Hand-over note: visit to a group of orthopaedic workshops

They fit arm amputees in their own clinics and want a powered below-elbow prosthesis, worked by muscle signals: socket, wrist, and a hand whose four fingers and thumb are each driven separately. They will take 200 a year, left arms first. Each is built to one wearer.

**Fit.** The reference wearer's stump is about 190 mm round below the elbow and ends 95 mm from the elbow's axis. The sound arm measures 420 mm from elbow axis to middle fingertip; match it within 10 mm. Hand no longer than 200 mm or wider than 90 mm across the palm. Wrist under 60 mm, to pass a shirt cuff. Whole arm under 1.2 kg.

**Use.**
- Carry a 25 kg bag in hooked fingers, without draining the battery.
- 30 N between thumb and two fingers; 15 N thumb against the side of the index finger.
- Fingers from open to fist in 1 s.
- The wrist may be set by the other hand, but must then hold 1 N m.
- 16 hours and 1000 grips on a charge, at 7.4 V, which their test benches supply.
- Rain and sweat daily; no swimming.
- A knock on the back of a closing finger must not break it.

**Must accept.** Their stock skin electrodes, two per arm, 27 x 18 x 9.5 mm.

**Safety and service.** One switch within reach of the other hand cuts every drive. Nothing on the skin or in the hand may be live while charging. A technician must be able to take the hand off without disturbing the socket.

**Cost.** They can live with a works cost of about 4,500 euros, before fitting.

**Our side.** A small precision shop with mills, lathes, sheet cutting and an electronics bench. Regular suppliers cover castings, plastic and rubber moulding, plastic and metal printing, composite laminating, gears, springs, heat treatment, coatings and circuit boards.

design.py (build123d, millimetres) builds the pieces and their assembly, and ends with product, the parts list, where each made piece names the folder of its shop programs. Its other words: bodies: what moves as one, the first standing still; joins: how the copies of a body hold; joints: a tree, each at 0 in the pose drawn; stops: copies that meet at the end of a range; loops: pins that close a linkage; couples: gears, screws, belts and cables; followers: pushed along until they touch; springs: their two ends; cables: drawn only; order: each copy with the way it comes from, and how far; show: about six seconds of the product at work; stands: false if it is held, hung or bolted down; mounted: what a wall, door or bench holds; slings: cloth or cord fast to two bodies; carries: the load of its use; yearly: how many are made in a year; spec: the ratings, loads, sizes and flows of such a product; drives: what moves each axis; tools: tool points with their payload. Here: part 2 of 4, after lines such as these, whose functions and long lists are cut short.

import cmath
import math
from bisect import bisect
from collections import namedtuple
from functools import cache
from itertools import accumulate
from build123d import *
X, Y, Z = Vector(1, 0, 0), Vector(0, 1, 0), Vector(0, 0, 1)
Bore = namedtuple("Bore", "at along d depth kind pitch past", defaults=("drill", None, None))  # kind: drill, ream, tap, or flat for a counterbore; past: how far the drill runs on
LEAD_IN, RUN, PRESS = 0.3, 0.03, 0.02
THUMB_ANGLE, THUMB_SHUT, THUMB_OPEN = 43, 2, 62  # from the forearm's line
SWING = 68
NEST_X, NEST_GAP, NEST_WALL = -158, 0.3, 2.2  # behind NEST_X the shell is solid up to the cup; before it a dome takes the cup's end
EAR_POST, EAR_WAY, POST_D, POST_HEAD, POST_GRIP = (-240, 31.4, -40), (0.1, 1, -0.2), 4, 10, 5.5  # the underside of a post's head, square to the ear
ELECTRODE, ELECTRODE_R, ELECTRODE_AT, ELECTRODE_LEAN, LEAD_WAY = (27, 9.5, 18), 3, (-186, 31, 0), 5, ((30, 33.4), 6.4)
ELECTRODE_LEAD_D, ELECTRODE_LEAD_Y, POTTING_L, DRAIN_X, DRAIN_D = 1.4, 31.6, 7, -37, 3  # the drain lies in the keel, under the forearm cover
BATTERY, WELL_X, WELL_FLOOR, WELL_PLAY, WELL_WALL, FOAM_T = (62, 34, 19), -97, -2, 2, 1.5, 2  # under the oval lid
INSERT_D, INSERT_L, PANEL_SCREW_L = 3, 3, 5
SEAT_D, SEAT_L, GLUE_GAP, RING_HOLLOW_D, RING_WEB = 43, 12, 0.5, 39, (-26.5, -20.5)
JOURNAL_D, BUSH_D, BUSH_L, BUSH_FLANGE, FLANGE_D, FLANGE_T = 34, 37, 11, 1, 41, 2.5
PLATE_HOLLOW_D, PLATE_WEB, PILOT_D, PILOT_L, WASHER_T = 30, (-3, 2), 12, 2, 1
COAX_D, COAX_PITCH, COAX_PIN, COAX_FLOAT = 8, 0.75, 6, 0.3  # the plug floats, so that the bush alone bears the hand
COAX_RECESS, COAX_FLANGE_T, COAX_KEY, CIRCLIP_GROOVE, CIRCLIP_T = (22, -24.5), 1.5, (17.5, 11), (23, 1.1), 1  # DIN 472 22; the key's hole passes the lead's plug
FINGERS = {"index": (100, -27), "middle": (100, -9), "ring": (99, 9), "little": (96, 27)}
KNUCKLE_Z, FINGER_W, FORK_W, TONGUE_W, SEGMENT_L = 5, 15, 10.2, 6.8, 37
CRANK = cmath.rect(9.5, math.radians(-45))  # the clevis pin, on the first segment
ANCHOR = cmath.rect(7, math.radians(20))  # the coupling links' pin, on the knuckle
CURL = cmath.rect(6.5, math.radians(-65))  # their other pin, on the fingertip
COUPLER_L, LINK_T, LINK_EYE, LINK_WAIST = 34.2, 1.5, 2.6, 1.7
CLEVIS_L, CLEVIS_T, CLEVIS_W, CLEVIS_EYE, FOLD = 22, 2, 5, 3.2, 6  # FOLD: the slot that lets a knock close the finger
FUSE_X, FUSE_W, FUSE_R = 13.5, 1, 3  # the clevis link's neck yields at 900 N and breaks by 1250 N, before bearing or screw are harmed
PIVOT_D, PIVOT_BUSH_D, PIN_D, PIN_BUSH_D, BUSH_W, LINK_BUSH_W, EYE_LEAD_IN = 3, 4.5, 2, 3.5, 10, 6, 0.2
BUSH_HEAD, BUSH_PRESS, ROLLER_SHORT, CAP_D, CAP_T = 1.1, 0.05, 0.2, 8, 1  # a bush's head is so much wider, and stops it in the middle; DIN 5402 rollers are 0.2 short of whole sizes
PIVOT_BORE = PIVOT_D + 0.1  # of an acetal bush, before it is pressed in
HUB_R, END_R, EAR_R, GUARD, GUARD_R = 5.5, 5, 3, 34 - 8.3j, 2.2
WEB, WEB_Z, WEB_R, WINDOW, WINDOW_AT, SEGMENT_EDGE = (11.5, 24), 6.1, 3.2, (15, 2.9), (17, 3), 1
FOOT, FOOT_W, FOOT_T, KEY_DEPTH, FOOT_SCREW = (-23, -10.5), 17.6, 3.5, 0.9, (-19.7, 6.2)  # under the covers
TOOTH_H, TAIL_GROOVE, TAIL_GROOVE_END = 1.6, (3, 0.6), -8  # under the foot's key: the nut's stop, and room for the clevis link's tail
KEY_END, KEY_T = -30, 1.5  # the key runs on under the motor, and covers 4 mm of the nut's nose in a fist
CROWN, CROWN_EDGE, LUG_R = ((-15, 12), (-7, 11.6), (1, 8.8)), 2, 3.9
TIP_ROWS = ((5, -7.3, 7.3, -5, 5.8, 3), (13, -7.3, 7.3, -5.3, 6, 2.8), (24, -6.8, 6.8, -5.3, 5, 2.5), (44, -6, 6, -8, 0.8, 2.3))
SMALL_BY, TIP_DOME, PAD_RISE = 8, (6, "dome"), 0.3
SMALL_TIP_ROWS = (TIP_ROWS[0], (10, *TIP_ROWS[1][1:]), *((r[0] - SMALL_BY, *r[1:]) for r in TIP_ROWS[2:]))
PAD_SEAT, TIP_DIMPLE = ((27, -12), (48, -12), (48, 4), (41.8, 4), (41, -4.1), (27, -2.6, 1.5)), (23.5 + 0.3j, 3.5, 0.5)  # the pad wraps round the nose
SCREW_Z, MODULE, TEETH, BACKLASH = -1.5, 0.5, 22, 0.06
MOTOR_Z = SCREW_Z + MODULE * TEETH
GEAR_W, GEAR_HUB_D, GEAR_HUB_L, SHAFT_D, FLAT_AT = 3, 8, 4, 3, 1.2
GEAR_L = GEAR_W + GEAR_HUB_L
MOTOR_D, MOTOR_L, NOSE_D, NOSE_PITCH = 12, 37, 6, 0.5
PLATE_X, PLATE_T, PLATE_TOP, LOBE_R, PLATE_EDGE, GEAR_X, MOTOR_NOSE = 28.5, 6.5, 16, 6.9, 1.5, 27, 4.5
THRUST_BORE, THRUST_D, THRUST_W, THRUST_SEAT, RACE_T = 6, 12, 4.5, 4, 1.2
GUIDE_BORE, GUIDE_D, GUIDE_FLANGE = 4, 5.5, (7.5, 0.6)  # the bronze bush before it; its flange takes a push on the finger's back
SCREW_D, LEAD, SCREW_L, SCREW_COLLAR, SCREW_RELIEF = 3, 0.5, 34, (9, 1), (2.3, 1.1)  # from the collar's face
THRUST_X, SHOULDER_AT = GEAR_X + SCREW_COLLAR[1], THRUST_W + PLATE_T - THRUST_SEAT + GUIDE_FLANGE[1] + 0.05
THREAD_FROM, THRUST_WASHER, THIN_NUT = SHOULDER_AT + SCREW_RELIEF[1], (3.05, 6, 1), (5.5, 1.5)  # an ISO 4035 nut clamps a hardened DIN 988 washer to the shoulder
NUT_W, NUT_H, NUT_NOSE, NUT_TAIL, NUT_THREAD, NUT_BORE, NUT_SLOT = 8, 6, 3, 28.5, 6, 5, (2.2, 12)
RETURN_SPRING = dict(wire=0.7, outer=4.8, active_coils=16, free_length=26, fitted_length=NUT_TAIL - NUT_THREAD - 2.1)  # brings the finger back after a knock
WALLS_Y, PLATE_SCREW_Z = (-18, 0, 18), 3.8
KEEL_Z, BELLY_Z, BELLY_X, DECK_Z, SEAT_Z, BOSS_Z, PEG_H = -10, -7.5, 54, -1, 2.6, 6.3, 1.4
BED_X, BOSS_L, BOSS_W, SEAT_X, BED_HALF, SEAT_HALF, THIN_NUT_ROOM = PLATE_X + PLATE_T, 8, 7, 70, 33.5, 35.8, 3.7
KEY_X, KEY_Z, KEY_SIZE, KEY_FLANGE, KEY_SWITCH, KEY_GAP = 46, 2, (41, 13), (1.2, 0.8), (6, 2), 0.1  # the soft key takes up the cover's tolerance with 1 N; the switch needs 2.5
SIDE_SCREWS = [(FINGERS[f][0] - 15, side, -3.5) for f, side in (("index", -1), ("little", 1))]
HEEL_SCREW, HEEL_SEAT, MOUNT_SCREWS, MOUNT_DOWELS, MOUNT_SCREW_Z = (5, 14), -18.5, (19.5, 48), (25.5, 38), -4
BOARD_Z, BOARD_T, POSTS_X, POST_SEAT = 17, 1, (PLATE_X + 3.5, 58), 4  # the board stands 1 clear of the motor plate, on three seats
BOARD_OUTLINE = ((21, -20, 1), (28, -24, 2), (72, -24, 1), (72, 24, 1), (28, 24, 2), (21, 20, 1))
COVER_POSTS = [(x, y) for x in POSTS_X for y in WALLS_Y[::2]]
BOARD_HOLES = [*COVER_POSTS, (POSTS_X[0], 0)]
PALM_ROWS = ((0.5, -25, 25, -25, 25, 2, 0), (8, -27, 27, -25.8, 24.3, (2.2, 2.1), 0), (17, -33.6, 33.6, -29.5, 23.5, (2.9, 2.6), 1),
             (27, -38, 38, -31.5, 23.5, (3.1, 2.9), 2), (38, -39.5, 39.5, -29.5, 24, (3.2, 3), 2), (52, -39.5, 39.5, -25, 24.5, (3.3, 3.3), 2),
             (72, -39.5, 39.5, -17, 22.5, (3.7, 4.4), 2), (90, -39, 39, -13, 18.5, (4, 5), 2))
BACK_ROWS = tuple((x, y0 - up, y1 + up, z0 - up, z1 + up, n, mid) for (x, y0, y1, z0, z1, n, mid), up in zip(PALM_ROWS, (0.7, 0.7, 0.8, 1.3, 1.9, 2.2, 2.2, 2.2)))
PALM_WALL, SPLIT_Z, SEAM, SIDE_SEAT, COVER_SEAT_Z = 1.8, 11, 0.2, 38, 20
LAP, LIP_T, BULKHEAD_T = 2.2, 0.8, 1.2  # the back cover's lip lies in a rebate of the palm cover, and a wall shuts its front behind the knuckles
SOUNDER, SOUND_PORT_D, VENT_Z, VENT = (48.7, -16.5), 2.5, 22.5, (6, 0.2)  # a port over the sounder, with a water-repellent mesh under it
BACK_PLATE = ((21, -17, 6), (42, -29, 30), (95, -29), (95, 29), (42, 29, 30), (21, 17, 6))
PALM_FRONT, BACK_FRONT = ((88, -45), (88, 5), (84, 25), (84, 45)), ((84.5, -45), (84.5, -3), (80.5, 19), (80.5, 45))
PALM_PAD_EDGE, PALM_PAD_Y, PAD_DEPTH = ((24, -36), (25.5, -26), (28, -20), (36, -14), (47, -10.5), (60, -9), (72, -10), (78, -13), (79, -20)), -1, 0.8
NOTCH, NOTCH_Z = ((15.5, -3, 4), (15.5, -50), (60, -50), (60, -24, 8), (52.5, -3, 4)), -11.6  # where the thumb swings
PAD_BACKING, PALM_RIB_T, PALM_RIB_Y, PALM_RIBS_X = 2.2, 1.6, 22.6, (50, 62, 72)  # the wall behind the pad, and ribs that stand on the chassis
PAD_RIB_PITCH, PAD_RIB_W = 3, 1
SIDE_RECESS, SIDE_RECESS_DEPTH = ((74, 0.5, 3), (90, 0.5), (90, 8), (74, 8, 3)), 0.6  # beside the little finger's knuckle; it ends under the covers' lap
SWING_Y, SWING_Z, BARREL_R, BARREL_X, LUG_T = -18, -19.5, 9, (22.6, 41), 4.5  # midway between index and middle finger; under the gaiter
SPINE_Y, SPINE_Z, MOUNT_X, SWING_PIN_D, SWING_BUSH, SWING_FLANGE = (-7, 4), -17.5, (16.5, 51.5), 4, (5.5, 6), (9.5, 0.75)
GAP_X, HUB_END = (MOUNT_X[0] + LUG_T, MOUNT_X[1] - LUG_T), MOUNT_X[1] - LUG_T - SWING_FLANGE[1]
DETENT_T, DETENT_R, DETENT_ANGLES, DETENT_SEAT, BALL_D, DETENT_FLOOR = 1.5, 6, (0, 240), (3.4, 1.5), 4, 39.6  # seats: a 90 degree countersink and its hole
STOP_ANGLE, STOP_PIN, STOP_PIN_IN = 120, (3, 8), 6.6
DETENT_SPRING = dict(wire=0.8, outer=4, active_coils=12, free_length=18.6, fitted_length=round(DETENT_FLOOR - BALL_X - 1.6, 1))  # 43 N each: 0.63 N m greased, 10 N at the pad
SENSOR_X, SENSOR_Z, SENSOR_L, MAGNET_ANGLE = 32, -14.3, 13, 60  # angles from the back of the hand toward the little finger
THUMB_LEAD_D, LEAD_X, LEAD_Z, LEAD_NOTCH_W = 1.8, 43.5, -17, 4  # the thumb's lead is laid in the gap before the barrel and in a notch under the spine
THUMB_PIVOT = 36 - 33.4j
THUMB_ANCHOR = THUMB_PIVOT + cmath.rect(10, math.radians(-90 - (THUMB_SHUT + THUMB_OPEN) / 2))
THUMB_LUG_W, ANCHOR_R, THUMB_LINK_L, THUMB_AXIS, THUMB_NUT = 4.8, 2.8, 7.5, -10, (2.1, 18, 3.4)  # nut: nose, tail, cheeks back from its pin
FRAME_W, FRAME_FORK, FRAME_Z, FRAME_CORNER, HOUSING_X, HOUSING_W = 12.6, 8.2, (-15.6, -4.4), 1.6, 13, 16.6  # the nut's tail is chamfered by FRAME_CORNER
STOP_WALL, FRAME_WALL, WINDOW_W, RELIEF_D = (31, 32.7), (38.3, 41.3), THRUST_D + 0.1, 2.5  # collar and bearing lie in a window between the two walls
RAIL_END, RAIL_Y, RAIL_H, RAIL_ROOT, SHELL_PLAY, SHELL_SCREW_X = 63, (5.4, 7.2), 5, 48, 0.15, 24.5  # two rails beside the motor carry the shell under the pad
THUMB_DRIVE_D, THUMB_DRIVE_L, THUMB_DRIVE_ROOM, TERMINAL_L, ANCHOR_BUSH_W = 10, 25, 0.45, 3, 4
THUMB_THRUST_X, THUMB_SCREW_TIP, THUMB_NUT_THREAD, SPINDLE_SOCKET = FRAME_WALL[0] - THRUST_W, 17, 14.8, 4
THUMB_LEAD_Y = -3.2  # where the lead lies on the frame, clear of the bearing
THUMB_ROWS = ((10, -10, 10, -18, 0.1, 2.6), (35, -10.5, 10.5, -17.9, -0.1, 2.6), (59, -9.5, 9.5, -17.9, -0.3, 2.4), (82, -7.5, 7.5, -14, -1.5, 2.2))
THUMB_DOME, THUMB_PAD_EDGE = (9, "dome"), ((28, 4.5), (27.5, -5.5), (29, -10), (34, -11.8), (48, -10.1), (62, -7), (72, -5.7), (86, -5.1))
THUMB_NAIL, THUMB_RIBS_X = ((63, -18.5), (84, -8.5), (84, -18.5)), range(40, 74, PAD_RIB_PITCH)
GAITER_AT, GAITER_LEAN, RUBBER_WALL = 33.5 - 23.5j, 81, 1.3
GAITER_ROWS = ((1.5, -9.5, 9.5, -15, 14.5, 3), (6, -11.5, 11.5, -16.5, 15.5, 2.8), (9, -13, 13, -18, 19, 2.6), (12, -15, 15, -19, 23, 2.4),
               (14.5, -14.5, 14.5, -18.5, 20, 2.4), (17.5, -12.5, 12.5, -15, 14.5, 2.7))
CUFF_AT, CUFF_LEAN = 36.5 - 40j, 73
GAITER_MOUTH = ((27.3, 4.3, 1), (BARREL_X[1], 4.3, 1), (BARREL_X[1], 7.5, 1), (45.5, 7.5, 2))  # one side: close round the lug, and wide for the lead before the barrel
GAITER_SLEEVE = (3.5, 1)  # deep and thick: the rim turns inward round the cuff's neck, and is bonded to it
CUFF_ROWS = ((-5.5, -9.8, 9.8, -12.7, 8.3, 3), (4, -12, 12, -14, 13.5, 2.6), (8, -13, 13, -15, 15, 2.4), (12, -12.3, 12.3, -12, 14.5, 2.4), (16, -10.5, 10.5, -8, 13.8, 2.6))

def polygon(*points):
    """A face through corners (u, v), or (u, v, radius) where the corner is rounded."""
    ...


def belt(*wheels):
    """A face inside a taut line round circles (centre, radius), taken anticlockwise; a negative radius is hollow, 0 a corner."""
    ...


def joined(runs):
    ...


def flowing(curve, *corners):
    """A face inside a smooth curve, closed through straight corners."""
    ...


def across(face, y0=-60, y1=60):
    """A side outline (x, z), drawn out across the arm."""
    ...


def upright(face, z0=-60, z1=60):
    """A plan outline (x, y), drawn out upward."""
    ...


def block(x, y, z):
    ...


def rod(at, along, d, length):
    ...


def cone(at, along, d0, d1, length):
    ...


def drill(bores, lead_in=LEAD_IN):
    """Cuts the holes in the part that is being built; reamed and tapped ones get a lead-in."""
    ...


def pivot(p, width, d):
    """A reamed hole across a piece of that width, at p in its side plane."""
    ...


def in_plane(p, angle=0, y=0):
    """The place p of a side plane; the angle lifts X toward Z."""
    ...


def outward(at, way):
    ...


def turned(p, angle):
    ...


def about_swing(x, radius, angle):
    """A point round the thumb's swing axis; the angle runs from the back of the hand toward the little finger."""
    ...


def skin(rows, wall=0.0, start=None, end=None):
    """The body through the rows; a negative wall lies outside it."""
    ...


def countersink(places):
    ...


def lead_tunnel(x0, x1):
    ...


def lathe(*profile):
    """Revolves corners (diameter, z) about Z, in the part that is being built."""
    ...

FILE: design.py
MOTOR_PLATE_BORES = [
    *(Bore((0, y, SCREW_Z), X, THRUST_D, THRUST_SEAT, "flat") for _, y in FINGERS.values()),
    *(Bore((0, y, SCREW_Z), X, GUIDE_D, PLATE_T, "ream") for _, y in FINGERS.values()),
    *(Bore((0, y, MOTOR_Z), X, NOSE_D, PLATE_T, "tap", NOSE_PITCH) for _, y in FINGERS.values()),
    *(Bore((0, y, PLATE_SCREW_Z), X, 2.7, PLATE_T) for y in WALLS_Y),
    *(Bore((POSTS_X[0] - PLATE_X, y, BOARD_Z), -Z, 2, 6, "tap") for y in WALLS_Y)]


@cache
def make_motor_plate():
    """Carries the four motors and thrust bearings; its lobes straddle the chassis's ribs, and three seats on its top carry the board."""
    ys, notch, rise = [y for _, y in FINGERS.values()], WALLS_Y[2] - 2 * LOBE_R, BOARD_Z - PLATE_TOP
    seats = [corner for y in WALLS_Y[::-1] for corner in ((y + POST_SEAT / 2 + rise, PLATE_TOP, 1.7), (y + POST_SEAT / 2, BOARD_Z), (y - POST_SEAT / 2, BOARD_Z), (y - POST_SEAT / 2 - rise, PLATE_TOP, 1.7))]
    with BuildPart() as plate:
        with BuildSketch(Plane.YZ):
            add(polygon((ys[0] - LOBE_R, SCREW_Z), (ys[-1] + LOBE_R, SCREW_Z), (ys[-1] + LOBE_R, PLATE_TOP, LOBE_R), *seats, (ys[0] - LOBE_R, PLATE_TOP, LOBE_R)))
            with Locations(*((y, SCREW_Z) for y in ys)):
                Circle(LOBE_R)
            with Locations(*((y, SCREW_Z) for y in WALLS_Y)):
                RectangleRounded(notch, 4, 1.7, mode=Mode.SUBTRACT)
        extrude(amount=PLATE_T)
        chamfer(plate.faces().sort_by(Axis.X)[-1].edges(), PLATE_EDGE)
        drill(MOTOR_PLATE_BORES)
        for x, along, d in ((0, X, THRUST_D), (PLATE_T, -X, GUIDE_D)):  # lead-ins for bearings and bushes
            add([cone((x, y, SCREW_Z), along, d + 2 * LEAD_IN, d - 0.1, LEAD_IN + 0.05) for y in ys], mode=Mode.SUBTRACT)
    return plate.part


GEAR_BORES = [Bore((GEAR_HUB_D / 2, 0, -GEAR_W - GEAR_HUB_L / 2), -X, 2, GEAR_HUB_D / 2 - 1, "tap")]


@cache
def make_gear():
    """Spur gear, 20 degree involute, with a set screw in its hub."""
    pitch = MODULE * TEETH / 2
    base, tip, root = pitch * math.cos(math.radians(20)), pitch + MODULE, pitch - 1.25 * MODULE
    involute = lambda r: math.tan(a := math.acos(min(base / r, 1))) - a
    flank = lambda r, k, side: cmath.rect(r, k * math.tau / TEETH + side * ((math.pi * MODULE - BACKLASH) / (4 * pitch) + involute(pitch) - involute(r)))
    runs = [run for k in range(TEETH) for run in ((flank(root, k, -1),), tuple(flank(r, k, -1) for r in (base, pitch, tip)),
                                                  tuple(flank(r, k, 1) for r in (tip, pitch, base)), (flank(root, k, 1),))]
    with BuildPart() as gear:
        with BuildSketch():
            add(joined(runs))
        extrude(amount=GEAR_W, dir=-Z)
        lathe((0, -GEAR_W), (0, -GEAR_L), (GEAR_HUB_D - 0.6, -GEAR_L), (GEAR_HUB_D, LEAD_IN - GEAR_L), (GEAR_HUB_D, -GEAR_W))
        drill([Bore((0, 0, 0), -Z, SHAFT_D, GEAR_L, "ream")])
        drill(GEAR_BORES, lead_in=0)
    return gear.part


SCREW_BACK, SCREW_FLAT = -SCREW_COLLAR[1] - GEAR_L, GEAR_HUB_L


@cache
def make_lead_screw():
    """M3 spindle: gear journal with a flat, thrust collar, journals for bearing and bush, and a shoulder for the washer."""
    journal, seat, guide, (collar, collar_l), relief, step = SHAFT_D - PRESS, THRUST_BORE - PRESS, GUIDE_BORE - RUN, SCREW_COLLAR, SCREW_RELIEF[0], THRUST_W - 0.3
    with BuildPart() as screw:
        lathe((0, SCREW_BACK), (journal - 0.6, SCREW_BACK), (journal, SCREW_BACK + LEAD_IN), (journal, -collar_l), (collar, -collar_l), (collar, 0), (seat, 0),
              (seat, step - LEAD_IN), (seat - 2 * LEAD_IN, step), (guide, step), (guide, SHOULDER_AT), (relief, SHOULDER_AT), (relief, THREAD_FROM), (SCREW_D, THREAD_FROM),
              (SCREW_D, SCREW_L - LEAD_IN), (SCREW_D - 2 * LEAD_IN, SCREW_L), (0, SCREW_L))
        add(block((FLAT_AT, 3), (-2, 2), (SCREW_BACK, SCREW_BACK + SCREW_FLAT)), mode=Mode.SUBTRACT)
    return screw.part


@cache
def make_guide_bush():
    """Pressed into the motor plate up to its flange."""
    (flange, flange_t), seat = GUIDE_FLANGE, GUIDE_D + PRESS
    length = flange_t + PLATE_T - THRUST_SEAT - 0.1
    with BuildPart() as bush:
        lathe((GUIDE_BORE, 0), (flange, 0), (flange, flange_t), (seat, flange_t), (seat, length - LEAD_IN), (seat - 2 * EYE_LEAD_IN, length), (GUIDE_BORE, length))
    return bush.part


DRIVE_NUT_BORES = [Bore((NUT_NOSE, 0, 0), -X, NUT_BORE, NUT_NOSE + NUT_TAIL - NUT_THREAD, "flat"), Bore((-NUT_TAIL, 0, 0), X, SCREW_D, NUT_THREAD, "tap"), pivot(0j, NUT_W, PIN_D - PRESS)]


@cache
def make_drive_nut():
    """Slides in its channel; the return spring lies in its bore, the clevis link in its fork."""
    with BuildPart() as nut:
        add(block((-NUT_TAIL, NUT_NOSE), (-NUT_W / 2, NUT_W / 2), (-NUT_H / 2, NUT_H / 2)))
        with BuildSketch():
            with Locations((NUT_NOSE, 0)):
                Rectangle(2 * NUT_SLOT[1], NUT_SLOT[0])
        extrude(amount=NUT_H, both=True, mode=Mode.SUBTRACT)
        drill(DRIVE_NUT_BORES)
    return nut.part


def coil(spring):
    with BuildPart() as tube:
        with BuildSketch():
            Circle(spring["outer"] / 2)
            Circle(spring["outer"] / 2 - spring["wire"], mode=Mode.SUBTRACT)
        extrude(amount=spring["fitted_length"])
    return tube.part


@cache
def make_return_spring():
    return coil(RETURN_SPRING)


@cache
def make_detent_spring():
    return coil(DETENT_SPRING)


# ---- Fingers
def crossing(a, ra, b, rb):
    """Where circles about a and b cross, to the left of the line from a to b."""
    d = abs(b - a)
    return a + (b - a) / d * cmath.rect(ra, math.acos((ra * ra + d * d - rb * rb) / (2 * ra * d)))


def finger_pose(flex):
    """The middle joint, the links' pin on the fingertip, the clevis pin and the nut's pin."""
    middle, crank, line = turned(complex(SEGMENT_L), -flex), turned(CRANK, -flex), SCREW_Z - KNUCKLE_Z
    return middle, crossing(middle, abs(CURL), ANCHOR, COUPLER_L), crank, complex(crank.real - math.sqrt(CLEVIS_L ** 2 - (crank.imag - line) ** 2), line)


FOOT_Z = SEAT_Z - KNUCKLE_Z
KNUCKLE_BORES = [pivot(0j, TONGUE_W, PIVOT_BUSH_D), pivot(ANCHOR, TONGUE_W, PIN_BUSH_D),
                 *(Bore((FOOT_SCREW[0], side * FOOT_SCREW[1], FOOT_Z + FOOT_T), -Z, 2.7, FOOT_T) for side in (1, -1))]


@cache
def make_knuckle():
    """A foot keyed into the channel, the bright crown, and the lug that the finger turns on. The key roofs the nut over its whole stroke; a tooth under it stops the nut when the finger is straight."""
    rear, crest, peak = (complex(*p) for p in CROWN)
    low, top = FOOT_Z - KEY_DEPTH, FOOT_Z + FOOT_T
    with BuildPart() as knuckle:
        with BuildSketch(Plane.XZ):
            add(joined([(complex(rear.real, FOOT_Z),), (complex(FOOT[1] + 1.5, FOOT_Z),), (-5.5 + 3j, -3.3 + 5.3j, -0.5 + 6.3j), (peak - 2.5j,), (peak, crest, rear)]))
        extrude(amount=FINGER_W / 2, both=True)
        fillet([e for e in knuckle.edges().filter_by(GeomType.CIRCLE) if e.center().Z > peak.imag], CROWN_EDGE)
        with BuildSketch(Plane.XZ):
            add(belt((complex(rear.real, low), 0), (complex(-5, low), 0), (0j, LUG_R), (ANCHOR, EAR_R), (peak - 0.8j, 0), (rear - 3j, 0)))
        extrude(amount=TONGUE_W / 2, both=True)
        add(block(FOOT, (-FOOT_W / 2, FOOT_W / 2), (FOOT_Z, top)))
        add(block((KEY_END, FOOT[1]), (-NUT_W / 2, NUT_W / 2), (low, low + KEY_T)))
        add(block((finger_pose(0)[3].real + NUT_NOSE, FOOT[1]), (-NUT_W / 2, NUT_W / 2), (low - TOOTH_H, low)))
        with BuildSketch(Plane.XY.offset(low + TAIL_GROOVE[1])):
            SlotCenterPoint((KEY_END, 0), (TAIL_GROOVE_END, 0), TAIL_GROOVE[0])
        extrude(amount=-TOOTH_H - TAIL_GROOVE[1], mode=Mode.SUBTRACT)
        drill(KNUCKLE_BORES)
    return knuckle.part


SEGMENT_BORES = [pivot(p, FINGER_W, d - PRESS) for p, d in ((0j, PIVOT_D), (complex(SEGMENT_L), PIVOT_D), (CRANK, PIN_D))]


@cache
def make_first_segment():
    """A bright channel with an arched back, a window in each wall, a crank ear, and a guard over the links."""
    with BuildPart() as segment:
        with BuildSketch(Plane.XZ):
            add(belt((0j, HUB_R), (CRANK, EAR_R), (19 - 12.5j, -8), (GUARD, GUARD_R), (complex(SEGMENT_L), END_R), (32.5 + 11.5j, -7), (20.5 - 1.5j, 10), (11 - 1.5j, 10)))
        extrude(amount=FINGER_W / 2, both=True)
        fillet(segment.faces().filter_by(Axis.Y).edges(), SEGMENT_EDGE)
        add(block((-10, 50), (-FORK_W / 2, FORK_W / 2), (-15, WEB_Z)), mode=Mode.SUBTRACT)
        with BuildSketch():
            with Locations((WEB[0] - 15, 0), (WEB[1] + 15, 0)):
                RectangleRounded(30, FORK_W, WEB_R)
        extrude(amount=15, mode=Mode.SUBTRACT)
        with BuildSketch(Plane.XZ):
            with Locations(WINDOW_AT):
                SlotOverall(*WINDOW)
        extrude(amount=FINGER_W, both=True, mode=Mode.SUBTRACT)
        drill(SEGMENT_BORES)
    return segment.part


TIP_BORES = [pivot(0j, TONGUE_W, PIVOT_BUSH_D), pivot(CURL, TONGUE_W, PIN_BUSH_D)]


def fingertip(rows, shorter):
    guard = turned(GUARD - SEGMENT_L, 100)  # where the first segment's guard lies in a fist
    with BuildPart() as tip:
        add(skin(rows, end=TIP_DOME))
        relief = belt((0j, END_R + 0.6), (-6 - 14j, 0), (guard + GUARD_R + 0.6 - 12j, 0), (guard, GUARD_R + 0.6))
        add([across(relief, TONGUE_W / 2, 10), across(relief, -10, -TONGUE_W / 2)], mode=Mode.SUBTRACT)
        with BuildSketch(Plane.XZ):
            add(belt((0j, END_R), (CURL, EAR_R), (12 - 3.5j, 0), (12 + 4j, 0)))
        extrude(amount=TONGUE_W / 2, both=True)
        add(Pos(-shorter, 0, 0) * across(polygon(*PAD_SEAT)), mode=Mode.SUBTRACT)
        at, d, deep = TIP_DIMPLE  # the mark of the last joint, which is fixed
        add(rod((at.real - shorter, -10, at.imag), Y, d, 20) - skin(rows, deep, end=TIP_DOME), mode=Mode.SUBTRACT)
        drill(TIP_BORES)
    return tip.part


@cache
def make_fingertip():
    return fingertip(TIP_ROWS, 0)


@cache
def make_small_fingertip():
    return fingertip(SMALL_TIP_ROWS, SMALL_BY)


@cache
def make_finger_pad():
    with BuildPart() as pad:
        add(skin(TIP_ROWS, -PAD_RISE, end=TIP_DOME))
        add(across(polygon(*PAD_SEAT)), mode=Mode.INTERSECT)
    return pad.part


def link_bores(length):
    return [Bore((x, 0, LINK_T), -Z, PIN_D - PRESS, LINK_T, "ream") for x in (0, length)]


def link(length, waist):
    with BuildPart() as part:
        with BuildSketch():
            if waist:
                hollows = [complex(x, waist + 6) for x in (5.5, length - 5.5)]
                add(belt((0j, LINK_EYE), *((p.conjugate(), -6) for p in hollows), (complex(length), LINK_EYE), *((p, -6) for p in hollows[::-1])))
            else:
                SlotCenterPoint((length / 2, 0), (length, 0), 2 * LINK_EYE)
        extrude(amount=LINK_T)
        drill(link_bores(length), EYE_LEAD_IN)
    return part.part


@cache
def make_coupling_link():
    return link(COUPLER_L, LINK_WAIST)


@cache
def make_thumb_link():
    return link(THUMB_LINK_L, 0)


CLEVIS_BORES = [Bore((CLEVIS_L, 0, CLEVIS_T), -Z, PIN_BUSH_D, CLEVIS_T, "ream")]


@cache
def make_clevis_link():
    """Pulls the finger shut, and is its fuse. The nut's pin lies at the back of the slot; the round tail bears on the return spring."""
    with BuildPart() as clevis:
        with BuildSketch():
            SlotCenterPoint((CLEVIS_L / 2, 0), (CLEVIS_L, 0), CLEVIS_W)
            with Locations((CLEVIS_L, 0)):
                Circle(CLEVIS_EYE)
            SlotCenterPoint((FOLD / 2 + 0.1, 0), (FOLD + 0.1, 0), PIN_D + 0.2, mode=Mode.SUBTRACT)
            with Locations(*((FUSE_X, side * (FUSE_W / 2 + FUSE_R)) for side in (1, -1))):
                Circle(FUSE_R, mode=Mode.SUBTRACT)
        extrude(amount=CLEVIS_T)
        drill(CLEVIS_BORES, EYE_LEAD_IN)
    return clevis.part


def headed_bush(bore, d, length, eye, press):
    """Pressed into an eye of that width until its head meets it, it stands out equally on both sides."""
    head, seat = (length - eye) / 2, d + press
    with BuildPart() as bush:
        lathe((bore, 0), (d + BUSH_HEAD, 0), (d + BUSH_HEAD, head), (seat, head), (seat, length - LEAD_IN), (seat - 2 * EYE_LEAD_IN, length), (bore, length))
    return bush.part


@cache
def make_pivot_bush():
    return headed_bush(PIVOT_BORE, PIVOT_BUSH_D, BUSH_W, TONGUE_W, BUSH_PRESS)


@cache
def make_thumb_bush():
    return headed_bush(PIVOT_D + RUN, PIVOT_BUSH_D, NUT_W, THUMB_LUG_W, PRESS)


@cache
def make_clevis_bush():
    return headed_bush(PIN_D + RUN, PIN_BUSH_D, BUSH_W, CLEVIS_T, PRESS)


@cache
def make_pivot_cap():
    """The dark ring round each end of a finger's pivot pins."""
    with BuildPart() as cap:
        with BuildSketch():
            Circle(CAP_D / 2)
            Circle(PIVOT_D / 2 + 0.1, mode=Mode.SUBTRACT)
        extrude(amount=CAP_T)
    return cap.part


# ---- Thumb
MOUNT_BORES = [
    Bore(tuple(about_swing(MOUNT_X[1], 0, 0)), -X, SWING_PIN_D - PRESS, MOUNT_X[1] - MOUNT_X[0], "ream"),
    *(Bore((x, 0, KEEL_Z), -Z, 2.5, 6.8, "tap") for x in MOUNT_SCREWS),
    *(Bore((x, 0, KEEL_Z), -Z, PIN_D + RUN, 3.5, "ream") for x in MOUNT_DOWELS),
    Bore((SENSOR_X, SPINE_Y[1], SENSOR_Z), -Y, 3.1, SPINE_Y[1] - SPINE_Y[0])]


def mount_outline(grow=0):
    axis = complex(SWING_Y, SWING_Z)
    return belt((axis, BARREL_R + grow), (complex(SPINE_Y[1] + grow, SPINE_Z - grow), 0), (complex(SPINE_Y[1] + grow, KEEL_Z + grow), 0), (complex(SWING_Y + 3, KEEL_Z + grow), 0))


@cache
def make_thumb_mount():
    """Two lugs on a spine, with an open notch under it for the thumb's lead."""
    with BuildPart() as mount:
        with BuildSketch(Plane.YZ.offset(MOUNT_X[0])):
            add(mount_outline())
        extrude(amount=MOUNT_X[1] - MOUNT_X[0])
        add(block(GAP_X, (-40, SPINE_Y[0]), (-40, 0)), mode=Mode.SUBTRACT)
        add(block((LEAD_X - LEAD_NOTCH_W / 2, LEAD_X + LEAD_NOTCH_W / 2), (-40, 40), (-40, LEAD_Z)), mode=Mode.SUBTRACT)
        drill(MOUNT_BORES)
    return mount.part


DETENT_SEATS = [Bore((about_swing(0, DETENT_R, a + set_to).Y, about_swing(0, DETENT_R, a + set_to).Z, DETENT_T), -Z, DETENT_SEAT[1], DETENT_T) for a in DETENT_ANGLES for set_to in (0, SWING)]


@cache
def make_detent_plate():
    """Hardened: seats for both balls at both settings, and the slot that ends the swing. Its straight edge lies against the mount's spine."""
    mouth, hole = DETENT_SEAT
    with BuildPart() as plate:
        with BuildSketch():
            add(mount_outline())
            with Locations((SPINE_Y[0] - 0.05, SWING_Z)):
                Rectangle(30, 30, align=(Align.MIN, Align.CENTER), mode=Mode.SUBTRACT)
            with Locations((SWING_Y, SWING_Z)):
                Circle(SWING_PIN_D / 2 + 0.05, mode=Mode.SUBTRACT)
            with BuildLine():
                path = CenterArc((SWING_Y, SWING_Z), DETENT_R, 90 - STOP_ANGLE - SWING, SWING)
            SlotArc(path, STOP_PIN[0] + 0.1, mode=Mode.SUBTRACT)
        extrude(amount=DETENT_T)
        drill(DETENT_SEATS)
        add([cone(b.at, b.along, mouth, hole, (mouth - hole) / 2) for b in DETENT_SEATS], mode=Mode.SUBTRACT)
    return plate.part


LUG_X = (THUMB_ANCHOR.real - ANCHOR_R, THUMB_PIVOT.real + LUG_R)
BRACKET_BORES = [
    Bore(tuple(about_swing(HUB_END, 0, 0)), -X, SWING_BUSH[0], HUB_END - BARREL_X[0], "ream"),
    *(Bore(tuple(about_swing(BARREL_X[0], DETENT_R, a)), X, BALL_D + 0.1, DETENT_FLOOR - BARREL_X[0], "flat") for a in DETENT_ANGLES),
    Bore(tuple(about_swing(BARREL_X[0], DETENT_R, STOP_ANGLE)), X, STOP_PIN[0] - PRESS, STOP_PIN_IN, "ream"),
    *(Bore((p.real, SWING_Y + THUMB_LUG_W / 2, p.imag), -Y, d, THUMB_LUG_W, "ream") for p, d in ((THUMB_PIVOT, PIVOT_BUSH_D), (THUMB_ANCHOR, PIN_BUSH_D))),
    Bore(tuple(about_swing(SENSOR_X, BARREL_R, MAGNET_ANGLE)), about_swing(0, 0, 0) - about_swing(0, 1, MAGNET_ANGLE), 3.1, 2.2, "flat")]


@cache
def make_thumb_bracket():
    """A barrel on the swing axis, with the detent's springs in it and the lug that the thumb turns on. The thumb's lead passes round its hub."""
    with BuildPart() as bracket:
        with BuildSketch(Plane.YZ.offset(LUG_X[0])) as lug:
            with Locations((SWING_Y, SWING_Z)):
                Circle(BARREL_R)
                Rectangle(THUMB_LUG_W, 30, align=(Align.CENTER, Align.MAX))
            fillet(lug.vertices().filter_by(lambda v: SWING_Z - BARREL_R < v.Y < SWING_Z - 5), 3.2)
        extrude(amount=LUG_X[1] - LUG_X[0])
        with BuildSketch(Plane.XZ):
            add(belt((complex(LUG_X[0], 0), 0), (THUMB_ANCHOR, ANCHOR_R), (THUMB_PIVOT, LUG_R), (complex(LUG_X[1], 0), 0)))
        extrude(amount=40, mode=Mode.INTERSECT)
        add([rod(about_swing(BARREL_X[0], 0, 0), X, d, end - BARREL_X[0]) for d, end in ((2 * BARREL_R, BARREL_X[1]), (SWING_FLANGE[0], HUB_END))])
        drill(BRACKET_BORES)
    return bracket.part


FRAME_BORES = [pivot(0j, FRAME_W, PIVOT_D - PRESS), Bore((FRAME_WALL[1], 0, THUMB_AXIS), -X, NOSE_D, FRAME_WALL[1] - FRAME_WALL[0], "tap", NOSE_PITCH),
               Bore((SHELL_SCREW_X, -HOUSING_W / 2, THUMB_AXIS), Y, 2, (HOUSING_W - FRAME_FORK) / 2, "tap")]
RELIEF_IN = 0.34 * RELIEF_D  # drilled corners let bearing and motor seat flat on the wall
FRAME_RELIEFS = [Bore((x, side * (y - RELIEF_IN), FRAME_Z[0]), Z, RELIEF_D, FRAME_Z[1] - FRAME_Z[0])
                 for x, y in ((FRAME_WALL[0] - RELIEF_IN, WINDOW_W / 2), (FRAME_WALL[1] + RELIEF_IN, RAIL_Y[0])) for side in (1, -1)]
FRAME_FLOOR, HOUSING_EDGE, SPINDLE_SLOT = THUMB_AXIS - NUT_H / 2 - 0.05, (HOUSING_W - FRAME_W) / 2, SCREW_D + 0.4


def frame_form(play=0):
    """The frame's outside: a fork, a housing with chamfered edges, and the rails' taper."""
    low, high, half, rail = FRAME_Z[0] - play, FRAME_Z[1] + play, HOUSING_W / 2 + play, RAIL_H / 2 + play
    wall, end, fork = FRAME_WALL[1] + 5 * play, RAIL_END + 2 * play, FRAME_W / 2 + play
    with BuildPart() as form:
        with BuildSketch(Plane.XZ):
            add(belt((0j, LUG_R), (complex(5, low + 3), 3), (complex(wall, low), 0), (complex(wall, high), 0), (complex(10, high + 5), -5)))
        extrude(amount=fork, both=True)
        with BuildSketch(Plane.YZ.offset(HOUSING_X)):
            add(polygon(*((side * y, z) for side in (1, -1) for y, z in ((fork, low), (half, low + HOUSING_EDGE), (half, high - HOUSING_EDGE), (fork, high))[::side])))
        extrude(amount=wall - HOUSING_X)
        with BuildSketch(Plane.XZ):
            flank = [(wall, high - THUMB_AXIS - HOUSING_EDGE), (RAIL_ROOT, rail), (end, rail)]
            add(polygon(*((x, THUMB_AXIS - z) for x, z in flank), *((x, THUMB_AXIS + z) for x, z in flank[::-1])))
        extrude(amount=RAIL_Y[1] + play, both=True)
    return form.part


@cache
def make_thumb_frame():
    """A fork on the pivot, a channel for the nut, a window for the thrust bearing, the wall that the motor screws into, and two rails for the shell."""
    half, window = FRAME_FORK / 2, WINDOW_W / 2
    with BuildPart() as frame:
        add(frame_form())
        add(upright(polygon((-10, -half), (STOP_WALL[0], -half, FRAME_CORNER), (STOP_WALL[0], half, FRAME_CORNER), (-10, half)), FRAME_FLOOR, 10), mode=Mode.SUBTRACT)
        add(block((STOP_WALL[0] - 1, STOP_WALL[1] + 1), (-SPINDLE_SLOT / 2, SPINDLE_SLOT / 2), (THUMB_AXIS - SPINDLE_SLOT / 2, 10)), mode=Mode.SUBTRACT)
        with BuildSketch(Plane.XY.offset(THUMB_AXIS)):  # window and motor bay
            add(polygon((STOP_WALL[1], -window, FRAME_CORNER), (FRAME_WALL[0], -window), (FRAME_WALL[0], window), (STOP_WALL[1], window, FRAME_CORNER)))
            with Locations((FRAME_WALL[1], 0)):
                Rectangle(RAIL_END, 2 * RAIL_Y[0], align=(Align.MIN, Align.CENTER))
        extrude(amount=10, both=True, mode=Mode.SUBTRACT)
        drill(FRAME_RELIEFS + FRAME_BORES)
    return frame.part


THUMB_NUT_BORES = [Bore((THUMB_NUT[1], 0, 0), -X, SCREW_D, THUMB_NUT_THREAD, "tap", past=0.8), pivot(0j, THUMB_LUG_W, PIN_D + RUN)]


@cache
def make_thumb_nut():
    """Its flat tail meets the frame's stop wall 0.6 mm past the open thumb."""
    nose, tail, cheek = THUMB_NUT
    with BuildPart() as nut:
        add(block((cheek, tail), (-NUT_W / 2, NUT_W / 2), (-NUT_H / 2, NUT_H / 2)))
        chamfer(nut.edges().filter_by(Axis.Z).group_by(Axis.X)[-1], FRAME_CORNER)
        add(block((-nose, cheek), (-THUMB_LUG_W / 2, THUMB_LUG_W / 2), (-NUT_H / 2, NUT_H / 2)))
        drill(THUMB_NUT_BORES)
    return nut.part


SPINDLE_TIP, SPINDLE_END, SPINDLE_THREAD = THUMB_SCREW_TIP - THUMB_THRUST_X, THRUST_W - 0.1, STOP_WALL[0] + 0.5 - THUMB_THRUST_X


@cache
def make_thumb_drive_spindle():
    """M3 spindle with a thrust collar. The motor's shaft floats in a D socket in the bearing's journal, and takes no thrust."""
    (collar, collar_l), seat = SCREW_COLLAR, THRUST_BORE - PRESS
    with BuildPart() as spindle:
        lathe((0, SPINDLE_TIP), (SCREW_D - 2 * LEAD_IN, SPINDLE_TIP), (SCREW_D, SPINDLE_TIP + LEAD_IN), (SCREW_D, -collar_l), (collar, -collar_l), (collar, 0), (seat, 0),
              (seat, SPINDLE_END - LEAD_IN), (seat - 2 * LEAD_IN, SPINDLE_END), (0, SPINDLE_END))
        with BuildSketch(Plane.XY.offset(SPINDLE_END)):
            Circle(SHAFT_D / 2 + RUN)
            with Locations((FLAT_AT + RUN, 0)):
                Rectangle(SHAFT_D, SHAFT_D, align=(Align.MIN, Align.CENTER), mode=Mode.SUBTRACT)
        extrude(amount=-SPINDLE_SOCKET, mode=Mode.SUBTRACT)
    return spindle.part


THUMB = in_plane(THUMB_PIVOT, -THUMB_ANGLE, SWING_Y)
GAITER = in_plane(GAITER_AT, -GAITER_LEAN, SWING_Y)
CUFF = in_plane(CUFF_AT, -CUFF_LEAN, SWING_Y)
SHELL_SCREW = outward((SHELL_SCREW_X, THUMB_ROWS[0][1] - 0.2, THUMB_AXIS), -Y)  # on the side away from the fingers
THUMB_LEAD_Z, TERMINAL_Z = FRAME_Z[1] + THUMB_LEAD_D / 2 + 0.05, THUMB_AXIS + THUMB_DRIVE_D / 2 + THUMB_LEAD_D + 0.1

def frame_room():
    """What the thumb's shell and cuff leave free: frame, bearing and motor, and over them a channel for the lead and its terminal block.
    The shell's screw draws it against the frame's side; it rests on the rails, and never touches the motor."""
    end, axis, lead = FRAME_WALL[1] + THUMB_DRIVE_L + THUMB_DRIVE_ROOM, Vector(0, 0, THUMB_AXIS), THUMB_LEAD_D / 2 + 0.2
    can = THUMB_DRIVE_D + 2 * THUMB_DRIVE_ROOM
    return [Pos(0, SHELL_PLAY - 0.05, 0) * frame_form(SHELL_PLAY), rod(axis, X, THRUST_D + 0.6, FRAME_WALL[0] + 0.4), rod(axis, X, can, end - 2), rod(axis, X, can - 0.6, end),
            block((0, end), (-1.6, 1.6), (THUMB_AXIS, TERMINAL_Z + 0.35)), block((0, RAIL_ROOT + 4), (THUMB_LEAD_Y - lead, 1.6), (THUMB_AXIS, THUMB_LEAD_Z + lead))]


def thumb_pad_room():
    return across(flowing(THUMB_PAD_EDGE, (THUMB_PAD_EDGE[-1][0], THUMB_PAD_EDGE[0][1])))


@cache
def make_thumb_shell():
    with BuildPart() as shell:
        add(skin(THUMB_ROWS, end=THUMB_DOME))
        add(thumb_pad_room() - skin(THUMB_ROWS, PAD_DEPTH, end=THUMB_DOME), mode=Mode.SUBTRACT)
        add(THUMB.inverse() * CUFF * block((-20, CUFF_ROWS[-1][0]), (-20, 20), (-30, 30)), mode=Mode.SUBTRACT)
        add(across(polygon(*THUMB_NAIL)), mode=Mode.SUBTRACT)
        for room in frame_room():
            add(room, mode=Mode.SUBTRACT)
        countersink([SHELL_SCREW])
    return shell.part


@cache
def make_thumb_pad():
    with BuildPart() as pad:
        add(skin(THUMB_ROWS, -PAD_RISE, end=THUMB_DOME))
        add(thumb_pad_room(), mode=Mode.INTERSECT)
        add(skin(THUMB_ROWS, PAD_DEPTH, end=THUMB_DOME), mode=Mode.SUBTRACT)
        add(thumb_pad_ribs(), mode=Mode.SUBTRACT)
    return pad.part


def thumb_pad_ribs():
    return [block((x - PAD_RIB_W / 2, x + PAD_RIB_W / 2), (-12, 12), (-4.5, 5)) - skin(THUMB_ROWS, 0.1, end=THUMB_DOME) for x in THUMB_RIBS_X]


def in_gaiter(x0, x1):
    return block((x0, x1), (-20, 20), (-30, 30))


def round_barrel(grow, x0=0, x1=70):
    return GAITER.inverse() * rod(about_swing(x0, 0, 0), X, 2 * (BARREL_R + grow), x1 - x0)


def gaiter_form():
    """The outside of the gaiter, with the saddle that lies on the bracket's barrel."""
    return skin(GAITER_ROWS) - round_barrel(0) - round_barrel(0.3, 0, BARREL_X[0]) - round_barrel(0.3, BARREL_X[1])


def gaiter_room():
    """Its hollow, its mouth round the bracket's lug, and the bore of its sleeve."""
    outline = polygon(*((x, SWING_Y + side * y, r) for side in (-1, 1) for x, y, r in GAITER_MOUTH[::-side]))
    mouth = GAITER.inverse() * upright(outline, SWING_Z - BARREL_R - 2, SWING_Z)
    top, (deep, thick) = GAITER_ROWS[-1][0], GAITER_SLEEVE
    floor, rim = in_gaiter(-5, GAITER_ROWS[0][0] + RUBBER_WALL), in_gaiter(top - RUBBER_WALL, 30)
    sleeve, neck = (GAITER.inverse() * CUFF * skin(CUFF_ROWS, -grow) & in_gaiter(top - deep - past, top + 0.2) for grow, past in ((thick, 0), (0, 0.2)))
    return [skin(GAITER_ROWS, RUBBER_WALL) - round_barrel(RUBBER_WALL) - floor - rim - sleeve, mouth - round_barrel(-0.2), neck]


@cache
def make_gaiter():
    """The lower rubber fold: its saddle is bonded to the bracket's barrel and its sleeve to the thumb cuff's neck, and it folds between the two."""
    with BuildPart() as gaiter:
        add(gaiter_form())
        for room in gaiter_room():
            add(room, mode=Mode.SUBTRACT)
    return gaiter.part


def cuff_form():
    return skin(CUFF_ROWS) - CUFF.inverse() * GAITER * in_gaiter(0, GAITER_ROWS[-1][0] - GAITER_SLEEVE[0])


def cuff_room():
    lid = block((CUFF_ROWS[-1][0] - RUBBER_WALL, 30), (-20, 20), (-30, 30))
    return [skin(CUFF_ROWS, RUBBER_WALL) - lid, *(CUFF.inverse() * THUMB * room & Pos(-1, 0, 0) * lid for room in frame_room())]


@cache
def make_thumb_cuff():
    """The upper rubber fold; it moves with the thumb, and takes the gaiter's rim along."""
    with BuildPart() as cuff:
        add(cuff_form())
        for room in cuff_room():
            add(room, mode=Mode.SUBTRACT)
    return cuff.part


# ---- Covers of the hand
def key_outline(grow):
    with BuildSketch() as sketch:
        with Locations((KEY_X, KEY_Z)):
            SlotOverall(KEY_SIZE[0] + 2 * grow, KEY_SIZE[1] + 2 * grow)
    return sketch.face()


def behind(front, back=0):
    return polygon((-5, -45), *((x - back, y) for x, y in front), (-5, 45))


def palm_pad_room(grow=0):
    edge = [(x + grow * (x - 52) / 27, z + grow * (z > -21)) for x, z in PALM_PAD_EDGE]
    return across(flowing(edge, (edge[-1][0], edge[0][1])), PALM_PAD_Y - grow, 60)


def seam_plan(wall):
    """The covers' outline at their seam, so far inside the skin."""
    return Pos(0, 0, -SPLIT_Z) * (skin(PALM_ROWS, wall) & Pos(0, 0, SPLIT_Z) * polygon((PALM_ROWS[0][0], -50), (100, -50), (100, 50), (PALM_ROWS[0][0], 50))).face()


@cache
def make_palm_cover():
    with BuildPart() as cover:
        add(skin(PALM_ROWS))
        with BuildPart(mode=Mode.SUBTRACT):  # the room inside, less bosses, ribs, the pad's backing, the front lip and the lining of the thumb's notch
            add(skin(PALM_ROWS, PALM_WALL))
            add(block((0, 100), (-50, 50), (-40, BELLY_Z - 0.3)) - upright(behind(PALM_FRONT, 1.5)), mode=Mode.SUBTRACT)
            add(upright(Face(polygon(*NOTCH).outer_wire().offset_2d(1.4)), -60, KEEL_Z - 0.2), mode=Mode.SUBTRACT)
            add(palm_pad_room(2.5) - skin(PALM_ROWS, PAD_DEPTH + PAD_BACKING) - block((SEAT_X - 5, 100), (0, SEAT_HALF + 0.3), (BELLY_Z - 0.3, 0)), mode=Mode.SUBTRACT)
            add([block((x - PALM_RIB_T / 2, x + PALM_RIB_T / 2), (-50, 50), (-40, (KEEL_Z if x < BELLY_X else BELLY_Z) - 0.1)) for x in PALM_RIBS_X], mode=Mode.SUBTRACT)
            add(block((PALM_PAD_EDGE[0][0], PALM_RIBS_X[0]), (PALM_RIB_Y - PALM_RIB_T / 2, PALM_RIB_Y + PALM_RIB_T / 2), (-40, KEEL_Z - 0.1)), mode=Mode.SUBTRACT)
            add(rod((*HEEL_SCREW, KEEL_Z), -Z, 7.5, 30) - rod((0, 0, 0), X, JOURNAL_D + 1, PLATE_WEB[1] + 0.3), mode=Mode.SUBTRACT)
            add([rod((x, side * SEAT_HALF, z), Y * side, 7, 5) for x, side, z in SIDE_SCREWS], mode=Mode.SUBTRACT)
        add(upright(behind(PALM_FRONT), -60, SPLIT_Z - SEAM / 2), mode=Mode.INTERSECT)
        rebate = upright(seam_plan(PALM_WALL - LIP_T - SEAM) & behind(BACK_FRONT, -SEAM), SPLIT_Z - LAP - SEAM, SPLIT_Z)
        add(rebate - across(key_outline(KEY_FLANGE[0]), 20, 60), mode=Mode.SUBTRACT)
        add(upright(polygon(*NOTCH), -60, NOTCH_Z), mode=Mode.SUBTRACT)
        with BuildSketch(Plane.YZ.offset(MOUNT_X[0] - 0.4)):  # the thumb mount passes here
            add(mount_outline(0.6))
            add(polygon((SWING_Y - BARREL_R - 0.6, SWING_Z), (0, SWING_Z), (0, 0), (SWING_Y - BARREL_R - 0.6, 0)))
        extrude(amount=MOUNT_X[1] - MOUNT_X[0] + 0.8, mode=Mode.SUBTRACT)
        add(palm_pad_room(0.5) - skin(PALM_ROWS, PAD_DEPTH), mode=Mode.SUBTRACT)
        add(across(key_outline(0.2), 20, 60), mode=Mode.SUBTRACT)
        add(across(polygon(*SIDE_RECESS), 20, 60) - skin(PALM_ROWS, SIDE_RECESS_DEPTH), mode=Mode.SUBTRACT)
        drill([Bore((*HEEL_SCREW, HEEL_SEAT), -Z, 5.2, 10), Bore((*HEEL_SCREW, KEEL_Z), -Z, 2.9, 10)])
        for x, side, z in SIDE_SCREWS:
            drill([Bore((x, side * SIDE_SEAT, z), Y * side, 5.2, 5), Bore((x, side * SEAT_HALF, z), Y * side, 2.9, 5)])
    return cover.part


@cache
def make_palm_pad():
    with BuildPart() as pad:
        add(skin(PALM_ROWS, -PAD_RISE))
        add(palm_pad_room(), mode=Mode.INTERSECT)
        add(skin(PALM_ROWS, PAD_DEPTH), mode=Mode.SUBTRACT)
        add(palm_pad_ribs(), mode=Mode.SUBTRACT)
    return pad.part


def palm_pad_ribs():
    with BuildSketch() as slots:
        with Locations(*((x, -22 + (x - 36) / 4) for x in range(33, 67, PAD_RIB_PITCH))):
            SlotOverall(12, PAD_RIB_W, rotation=60)
    return [across(face, PALM_PAD_Y + 3, 60) - skin(PALM_ROWS, 0.1) for face in slots.faces()]


@cache
def make_back_cover():
    """The back of the hand, with its raised plate over the board."""
    plate = polygon(*BACK_PLATE)
    with BuildPart() as cover:
        add(skin(PALM_ROWS))
        add(skin(BACK_ROWS) & upright(plate, SPLIT_Z, 40))
        with BuildPart(mode=Mode.SUBTRACT):  # the room inside, less the four bosses that clamp the board, the vent's seat and the front wall
            add(skin(PALM_ROWS, PALM_WALL))
            add(skin(BACK_ROWS, PALM_WALL) & upright(Face(plate.outer_wire().offset_2d(-PALM_WALL)), SPLIT_Z, 40))
            add([rod((x, y, BOARD_Z + BOARD_T), Z, 6, 15) for x, y in COVER_POSTS], mode=Mode.SUBTRACT)
            add(rod((*SOUNDER, VENT_Z), Z, VENT[0] + 1, 10), mode=Mode.SUBTRACT)
            add(upright(behind(BACK_FRONT, BULKHEAD_T)), mode=Mode.INTERSECT)
        add(upright(behind(BACK_FRONT), SPLIT_Z + SEAM / 2, 60), mode=Mode.INTERSECT)
        lip = (seam_plan(PALM_WALL - LIP_T) & behind(BACK_FRONT)) - (seam_plan(PALM_WALL) & behind(BACK_FRONT, BULKHEAD_T))
        add(upright(lip.face(), SPLIT_Z - LAP, SPLIT_Z + SEAM / 2) - across(key_outline(KEY_FLANGE[0] + SEAM), 20, 60))
        for x, y in COVER_POSTS:
            drill([Bore((x, y, COVER_SEAT_Z), Z, 4.2, 15), Bore((x, y, BOARD_Z), Z, 2.4, 15)])
        drill([Bore((*SOUNDER, VENT_Z), Z, SOUND_PORT_D, 10)])
    return cover.part


@cache
def make_side_key():
    """The pale rubber key that changes the grip: a flange under the cover, and a stud over the switch."""
    with BuildPart() as key:
        add(key_form())
        add(key_room(), mode=Mode.SUBTRACT)
    return key.part


def key_form():
    return (skin(PALM_ROWS, -0.4) & across(key_outline(0), 20, 60)) + (skin(PALM_ROWS, PALM_WALL) & across(key_outline(KEY_FLANGE[0]), 20, 60))


def key_room():
    return skin(PALM_ROWS, PALM_WALL + KEY_FLANGE[1]) - rod((KEY_X, BED_HALF + KEY_SWITCH[1] + KEY_GAP, KEY_Z), Y, 4, 5)


@cache
def make_main_board():
    with BuildPart() as board:
        with BuildSketch():
            add(polygon(*BOARD_OUTLINE))
            with Locations(*BOARD_HOLES):
                Circle(1.1, mode=Mode.SUBTRACT)
        extrude(amount=BOARD_T)
    return board.part


# ---- Bought parts
def hex_socket(z, across_flats, depth):
    extrude(Plane.XY.offset(z) * polygon(*((p.real, p.imag) for p in (cmath.rect(across_flats / math.sqrt(3), k * math.tau / 6) for k in range(6)))), depth, dir=-Z, mode=Mode.SUBTRACT)


def shank(d, length):
    return (0, -length), (0.76 * d, -length), (d, 0.12 * d - length)


@cache
def make_cap_screw(d, length):
    head, key = {2: (3.8, 1.5), 2.5: (4.5, 2), 3: (5.5, 2.5)}[d]
    with BuildPart() as screw:
        lathe(*shank(d, length), (d, 0), (head, 0), (head, 0.9 * d), (head - 0.2 * d, d), (0, d))
        hex_socket(d, key, 0.55 * d)
    return screw.part


@cache
def make_button_screw(d, length):
    head, high, key = {2.5: (4.7, 1.4, 1.5), 3: (5.7, 1.65, 2)}[d]
    with BuildPart() as screw:
        lathe(*shank(d, length), (d, 0), (head, 0), (head, 0.15 * high), (0.8 * head, 0.6 * high), (0.45 * head, high), (0, high))
        hex_socket(high, key, 0.7 * high)
    return screw.part


@cache
def make_countersunk_screw():
    with BuildPart() as screw:
        lathe(*shank(2, PANEL_SCREW_L), (2, -1.24), (4.48, 0), (0, 0))
        hex_socket(0, 1.3, 0.8)
    return screw.part


@cache
def make_set_screw():
    with BuildPart() as screw:
        lathe(*shank(2, 3), (2, 0), (0, 0))
        hex_socket(0, 0.9, 0.8)
    return screw.part


@cache
def make_dowel(d, length):
    with BuildPart() as dowel:
        Cylinder(d / 2, length, align=(Align.CENTER, Align.CENTER, Align.MIN))
        chamfer(dowel.edges().filter_by(GeomType.CIRCLE), 0.1 * d)
    return dowel.part


@cache
def make_sleeve(bore, d, z0, z1):
    """Bushes, inserts, washers, the bearings' shaft washers, the wave spring, the magnet and the sound vent."""
    with BuildPart() as sleeve:
        lathe((bore, z0), (d, z0), (d, z1), (bore, z1))
    return sleeve.part


@cache
def make_thrust_race():
    """The bearing's housing washer, with its cage and balls."""
    bore, cage = THRUST_BORE + 0.2, THRUST_D - 0.4
    with BuildPart() as race:
        lathe((bore, RACE_T + 0.05), (cage, RACE_T + 0.05), (cage, THRUST_W - RACE_T), (THRUST_D, THRUST_W - RACE_T), (THRUST_D, THRUST_W), (bore, THRUST_W))
    return race.part


@cache
def make_flanged_bush(bore, d, length, flange):
    """The flange's underside lies at z = 0, the bush below it."""
    wide, thick = flange
    with BuildPart() as bush:
        lathe((bore, thick - length), (d - 0.4, thick - length), (d, thick - length + 0.3), (d, 0), (wide, 0), (wide, thick), (bore, thick))
    return bush.part


@cache
def make_thin_nut():
    flats, high = THIN_NUT
    with BuildPart() as nut:
        lathe((SCREW_D, 0), (flats, 0), (flats + 1, 0.3), (flats + 1, high - 0.3), (flats, high), (SCREW_D, high))
        with BuildSketch():
            RegularPolygon(flats / 2, 6, major_radius=False)
        extrude(amount=high, mode=Mode.INTERSECT)
    return nut.part


@cache
def make_ball():
    with BuildPart() as ball:
        Sphere(BALL_D / 2)
    return ball.part


def motor_case(d, length, nose):
    """Gearhead, motor and encoder, in the part that is being built; the threaded nose and the output point to -Z."""
    lathe((SHAFT_D + 0.1, -nose), (NOSE_D, -nose), (NOSE_D, 0), (d, 0), (d, 5), (d - 0.4, 5.2), (d, 5.4), (d, length - 2), (d - 0.6, length - 2), (d - 0.6, length), (0, length),
          (0, 3), (SHAFT_D + 0.1, 3))


@cache
def make_finger_motor():
    with BuildPart() as motor:
        motor_case(MOTOR_D, MOTOR_L, MOTOR_NOSE)
    return motor.part


@cache
def make_thumb_drive():
    """Its lead leaves a terminal block on the encoder, and runs back along the case."""
    with BuildPart() as drive:
        motor_case(THUMB_DRIVE_D, THUMB_DRIVE_L, THUMB_NOSE)
        add(block((THUMB_AXIS - TERMINAL_Z, -3), (-1.2, 1.2), (THUMB_DRIVE_L - TERMINAL_L, THUMB_DRIVE_L)))
    return drive.part


THUMB_NOSE = FRAME_WALL[1] - FRAME_WALL[0] - 0.2


@cache
def make_motor_shaft(tip):
    with BuildPart() as shaft:
        lathe((0, tip), (SHAFT_D - 0.6, tip), (SHAFT_D, tip + LEAD_IN), (SHAFT_D, 2.9), (0, 2.9))
        add(block((FLAT_AT, 3), (-2, 2), (tip, tip + SCREW_FLAT)), mode=Mode.SUBTRACT)
    return shaft.part


@cache
def make_standoff():
    high = BOARD_Z - DECK_Z
    with BuildPart() as post:
        with BuildSketch():
            RegularPolygon(2, 6, major_radius=False)
        extrude(amount=high)
        add(rod((0, 0, 0), -Z, 2, 4))
        add(rod((0, 0, high), -Z, 2, 6), mode=Mode.SUBTRACT)
    return post.part


POST_L = POST_GRIP - 0.5


@cache
def make_cuff_post():
    with BuildPart() as post:
        lathe((0, -1), (POST_HEAD - 3, -1), (POST_HEAD, -0.3), (POST_HEAD, 0), (POST_D, 0), (POST_D, POST_L), (3, POST_L), (3, 0), (0, 0))
    return post.part


COAX_BACK = RING_WEB[0] - 1.5


@cache
def make_coax_plug():
    recess, floor = COAX_RECESS
    flange, face = recess - 2 * COAX_FLOAT, floor + COAX_FLANGE_T
    with BuildPart() as plug:
        lathe((0, floor), (flange, floor), (flange, face), (COAX_D, face), (COAX_D, RING_WEB[1]), (COAX_PIN, RING_WEB[1]), (COAX_PIN, -7), (COAX_PIN - 2, -6), (0, -6))
        with BuildSketch(Plane.XY.offset(floor)):
            SlotOverall(*(side - 2 * COAX_FLOAT for side in COAX_KEY), rotation=90)
        extrude(amount=COAX_BACK - floor)
    return plug.part


@cache
def make_circlip():
    outer = CIRCLIP_GROOVE[0] / 2
    with BuildPart() as clip:
        with BuildSketch():
            Circle(outer)
            with Locations((0.5, 0)):
                Circle(outer - 2, mode=Mode.SUBTRACT)
            with PolarLocations(outer - 2.1, 2, -25, 100):
                Circle(2)
                Circle(1, mode=Mode.SUBTRACT)
            with Locations((outer, 0)):
                Rectangle(10, 5, mode=Mode.SUBTRACT)
        extrude(amount=CIRCLIP_T)
    return clip.part


@cache
def make_coax_socket():
    back, front = PLATE_WEB[0], PLATE_WEB[1] + PILOT_L
    with BuildPart() as socket:
        lathe((0, -5.5), (COAX_PIN + 0.05, -5.5), (COAX_PIN + 0.05, -17), (COAX_PIN + 2, -18), (11, -18), (11, back), (COAX_D, back), (COAX_D, front), (0, front))
    return socket.part


@cache
def make_charging_port():
    with BuildPart() as port:
        lathe((0, -13), (6.5, -13), (6.5, -8), (8, -8), (8, 0), (10, 0), (10, 2), (5.6, 2), (5.6, -7), (2.1, -7), (2.1, 0), (0, 0))
    return port.part


@cache
def make_power_switch():
    with BuildPart() as switch:
        lathe((0, -13), (7, -13), (7, -8), (8, -8), (8, 0), (10, 0), (10, 1.5), (6, 1.5), (6, 3.5), (5, 4), (0, 4))
    return switch.part


@cache
def make_electrode(play=0):
    with BuildPart() as electrode:
        Box(*(side + play for side in ELECTRODE))
        fillet(electrode.edges().filter_by(Axis.Y), ELECTRODE_R)
    return electrode.part


@cache
def make_potting():
    """Sealant fills the end of a tunnel round the electrode's lead."""
    with BuildPart() as potting:
        add(lead_tunnel(NEST_X - POTTING_L, NEST_X))
        add(rod((NEST_X, ELECTRODE_LEAD_Y, 0), -X, ELECTRODE_LEAD_D, POTTING_L), mode=Mode.SUBTRACT)
    return potting.part


@cache
def make_battery():
    with BuildPart() as battery:
        Box(*BATTERY)
        fillet(battery.edges().filter_by(Axis.X), 2)
    return battery.part


@cache
def make_key_switch():
    side, high = KEY_SWITCH
    with BuildPart() as switch:
        Box(side, side, high - 0.5, align=(Align.CENTER, Align.CENTER, Align.MIN))
        Cylinder(1.5, high, align=(Align.CENTER, Align.CENTER, Align.MIN))
    return switch.part


def plug_nose(size, grip=0):
    """What lies in the socket, with a key along one side."""
    wide, deep, high = size[0] + grip, *size[1:]
    return [block((1.2 - deep, 0), (0.9 - wide / 2, wide / 2 - 0.9), (0.4, high - 0.4)), block((1.2 - deep, 0), (0.4 - wide / 2, wide / 2 - 0.4), (0.4, 1))]
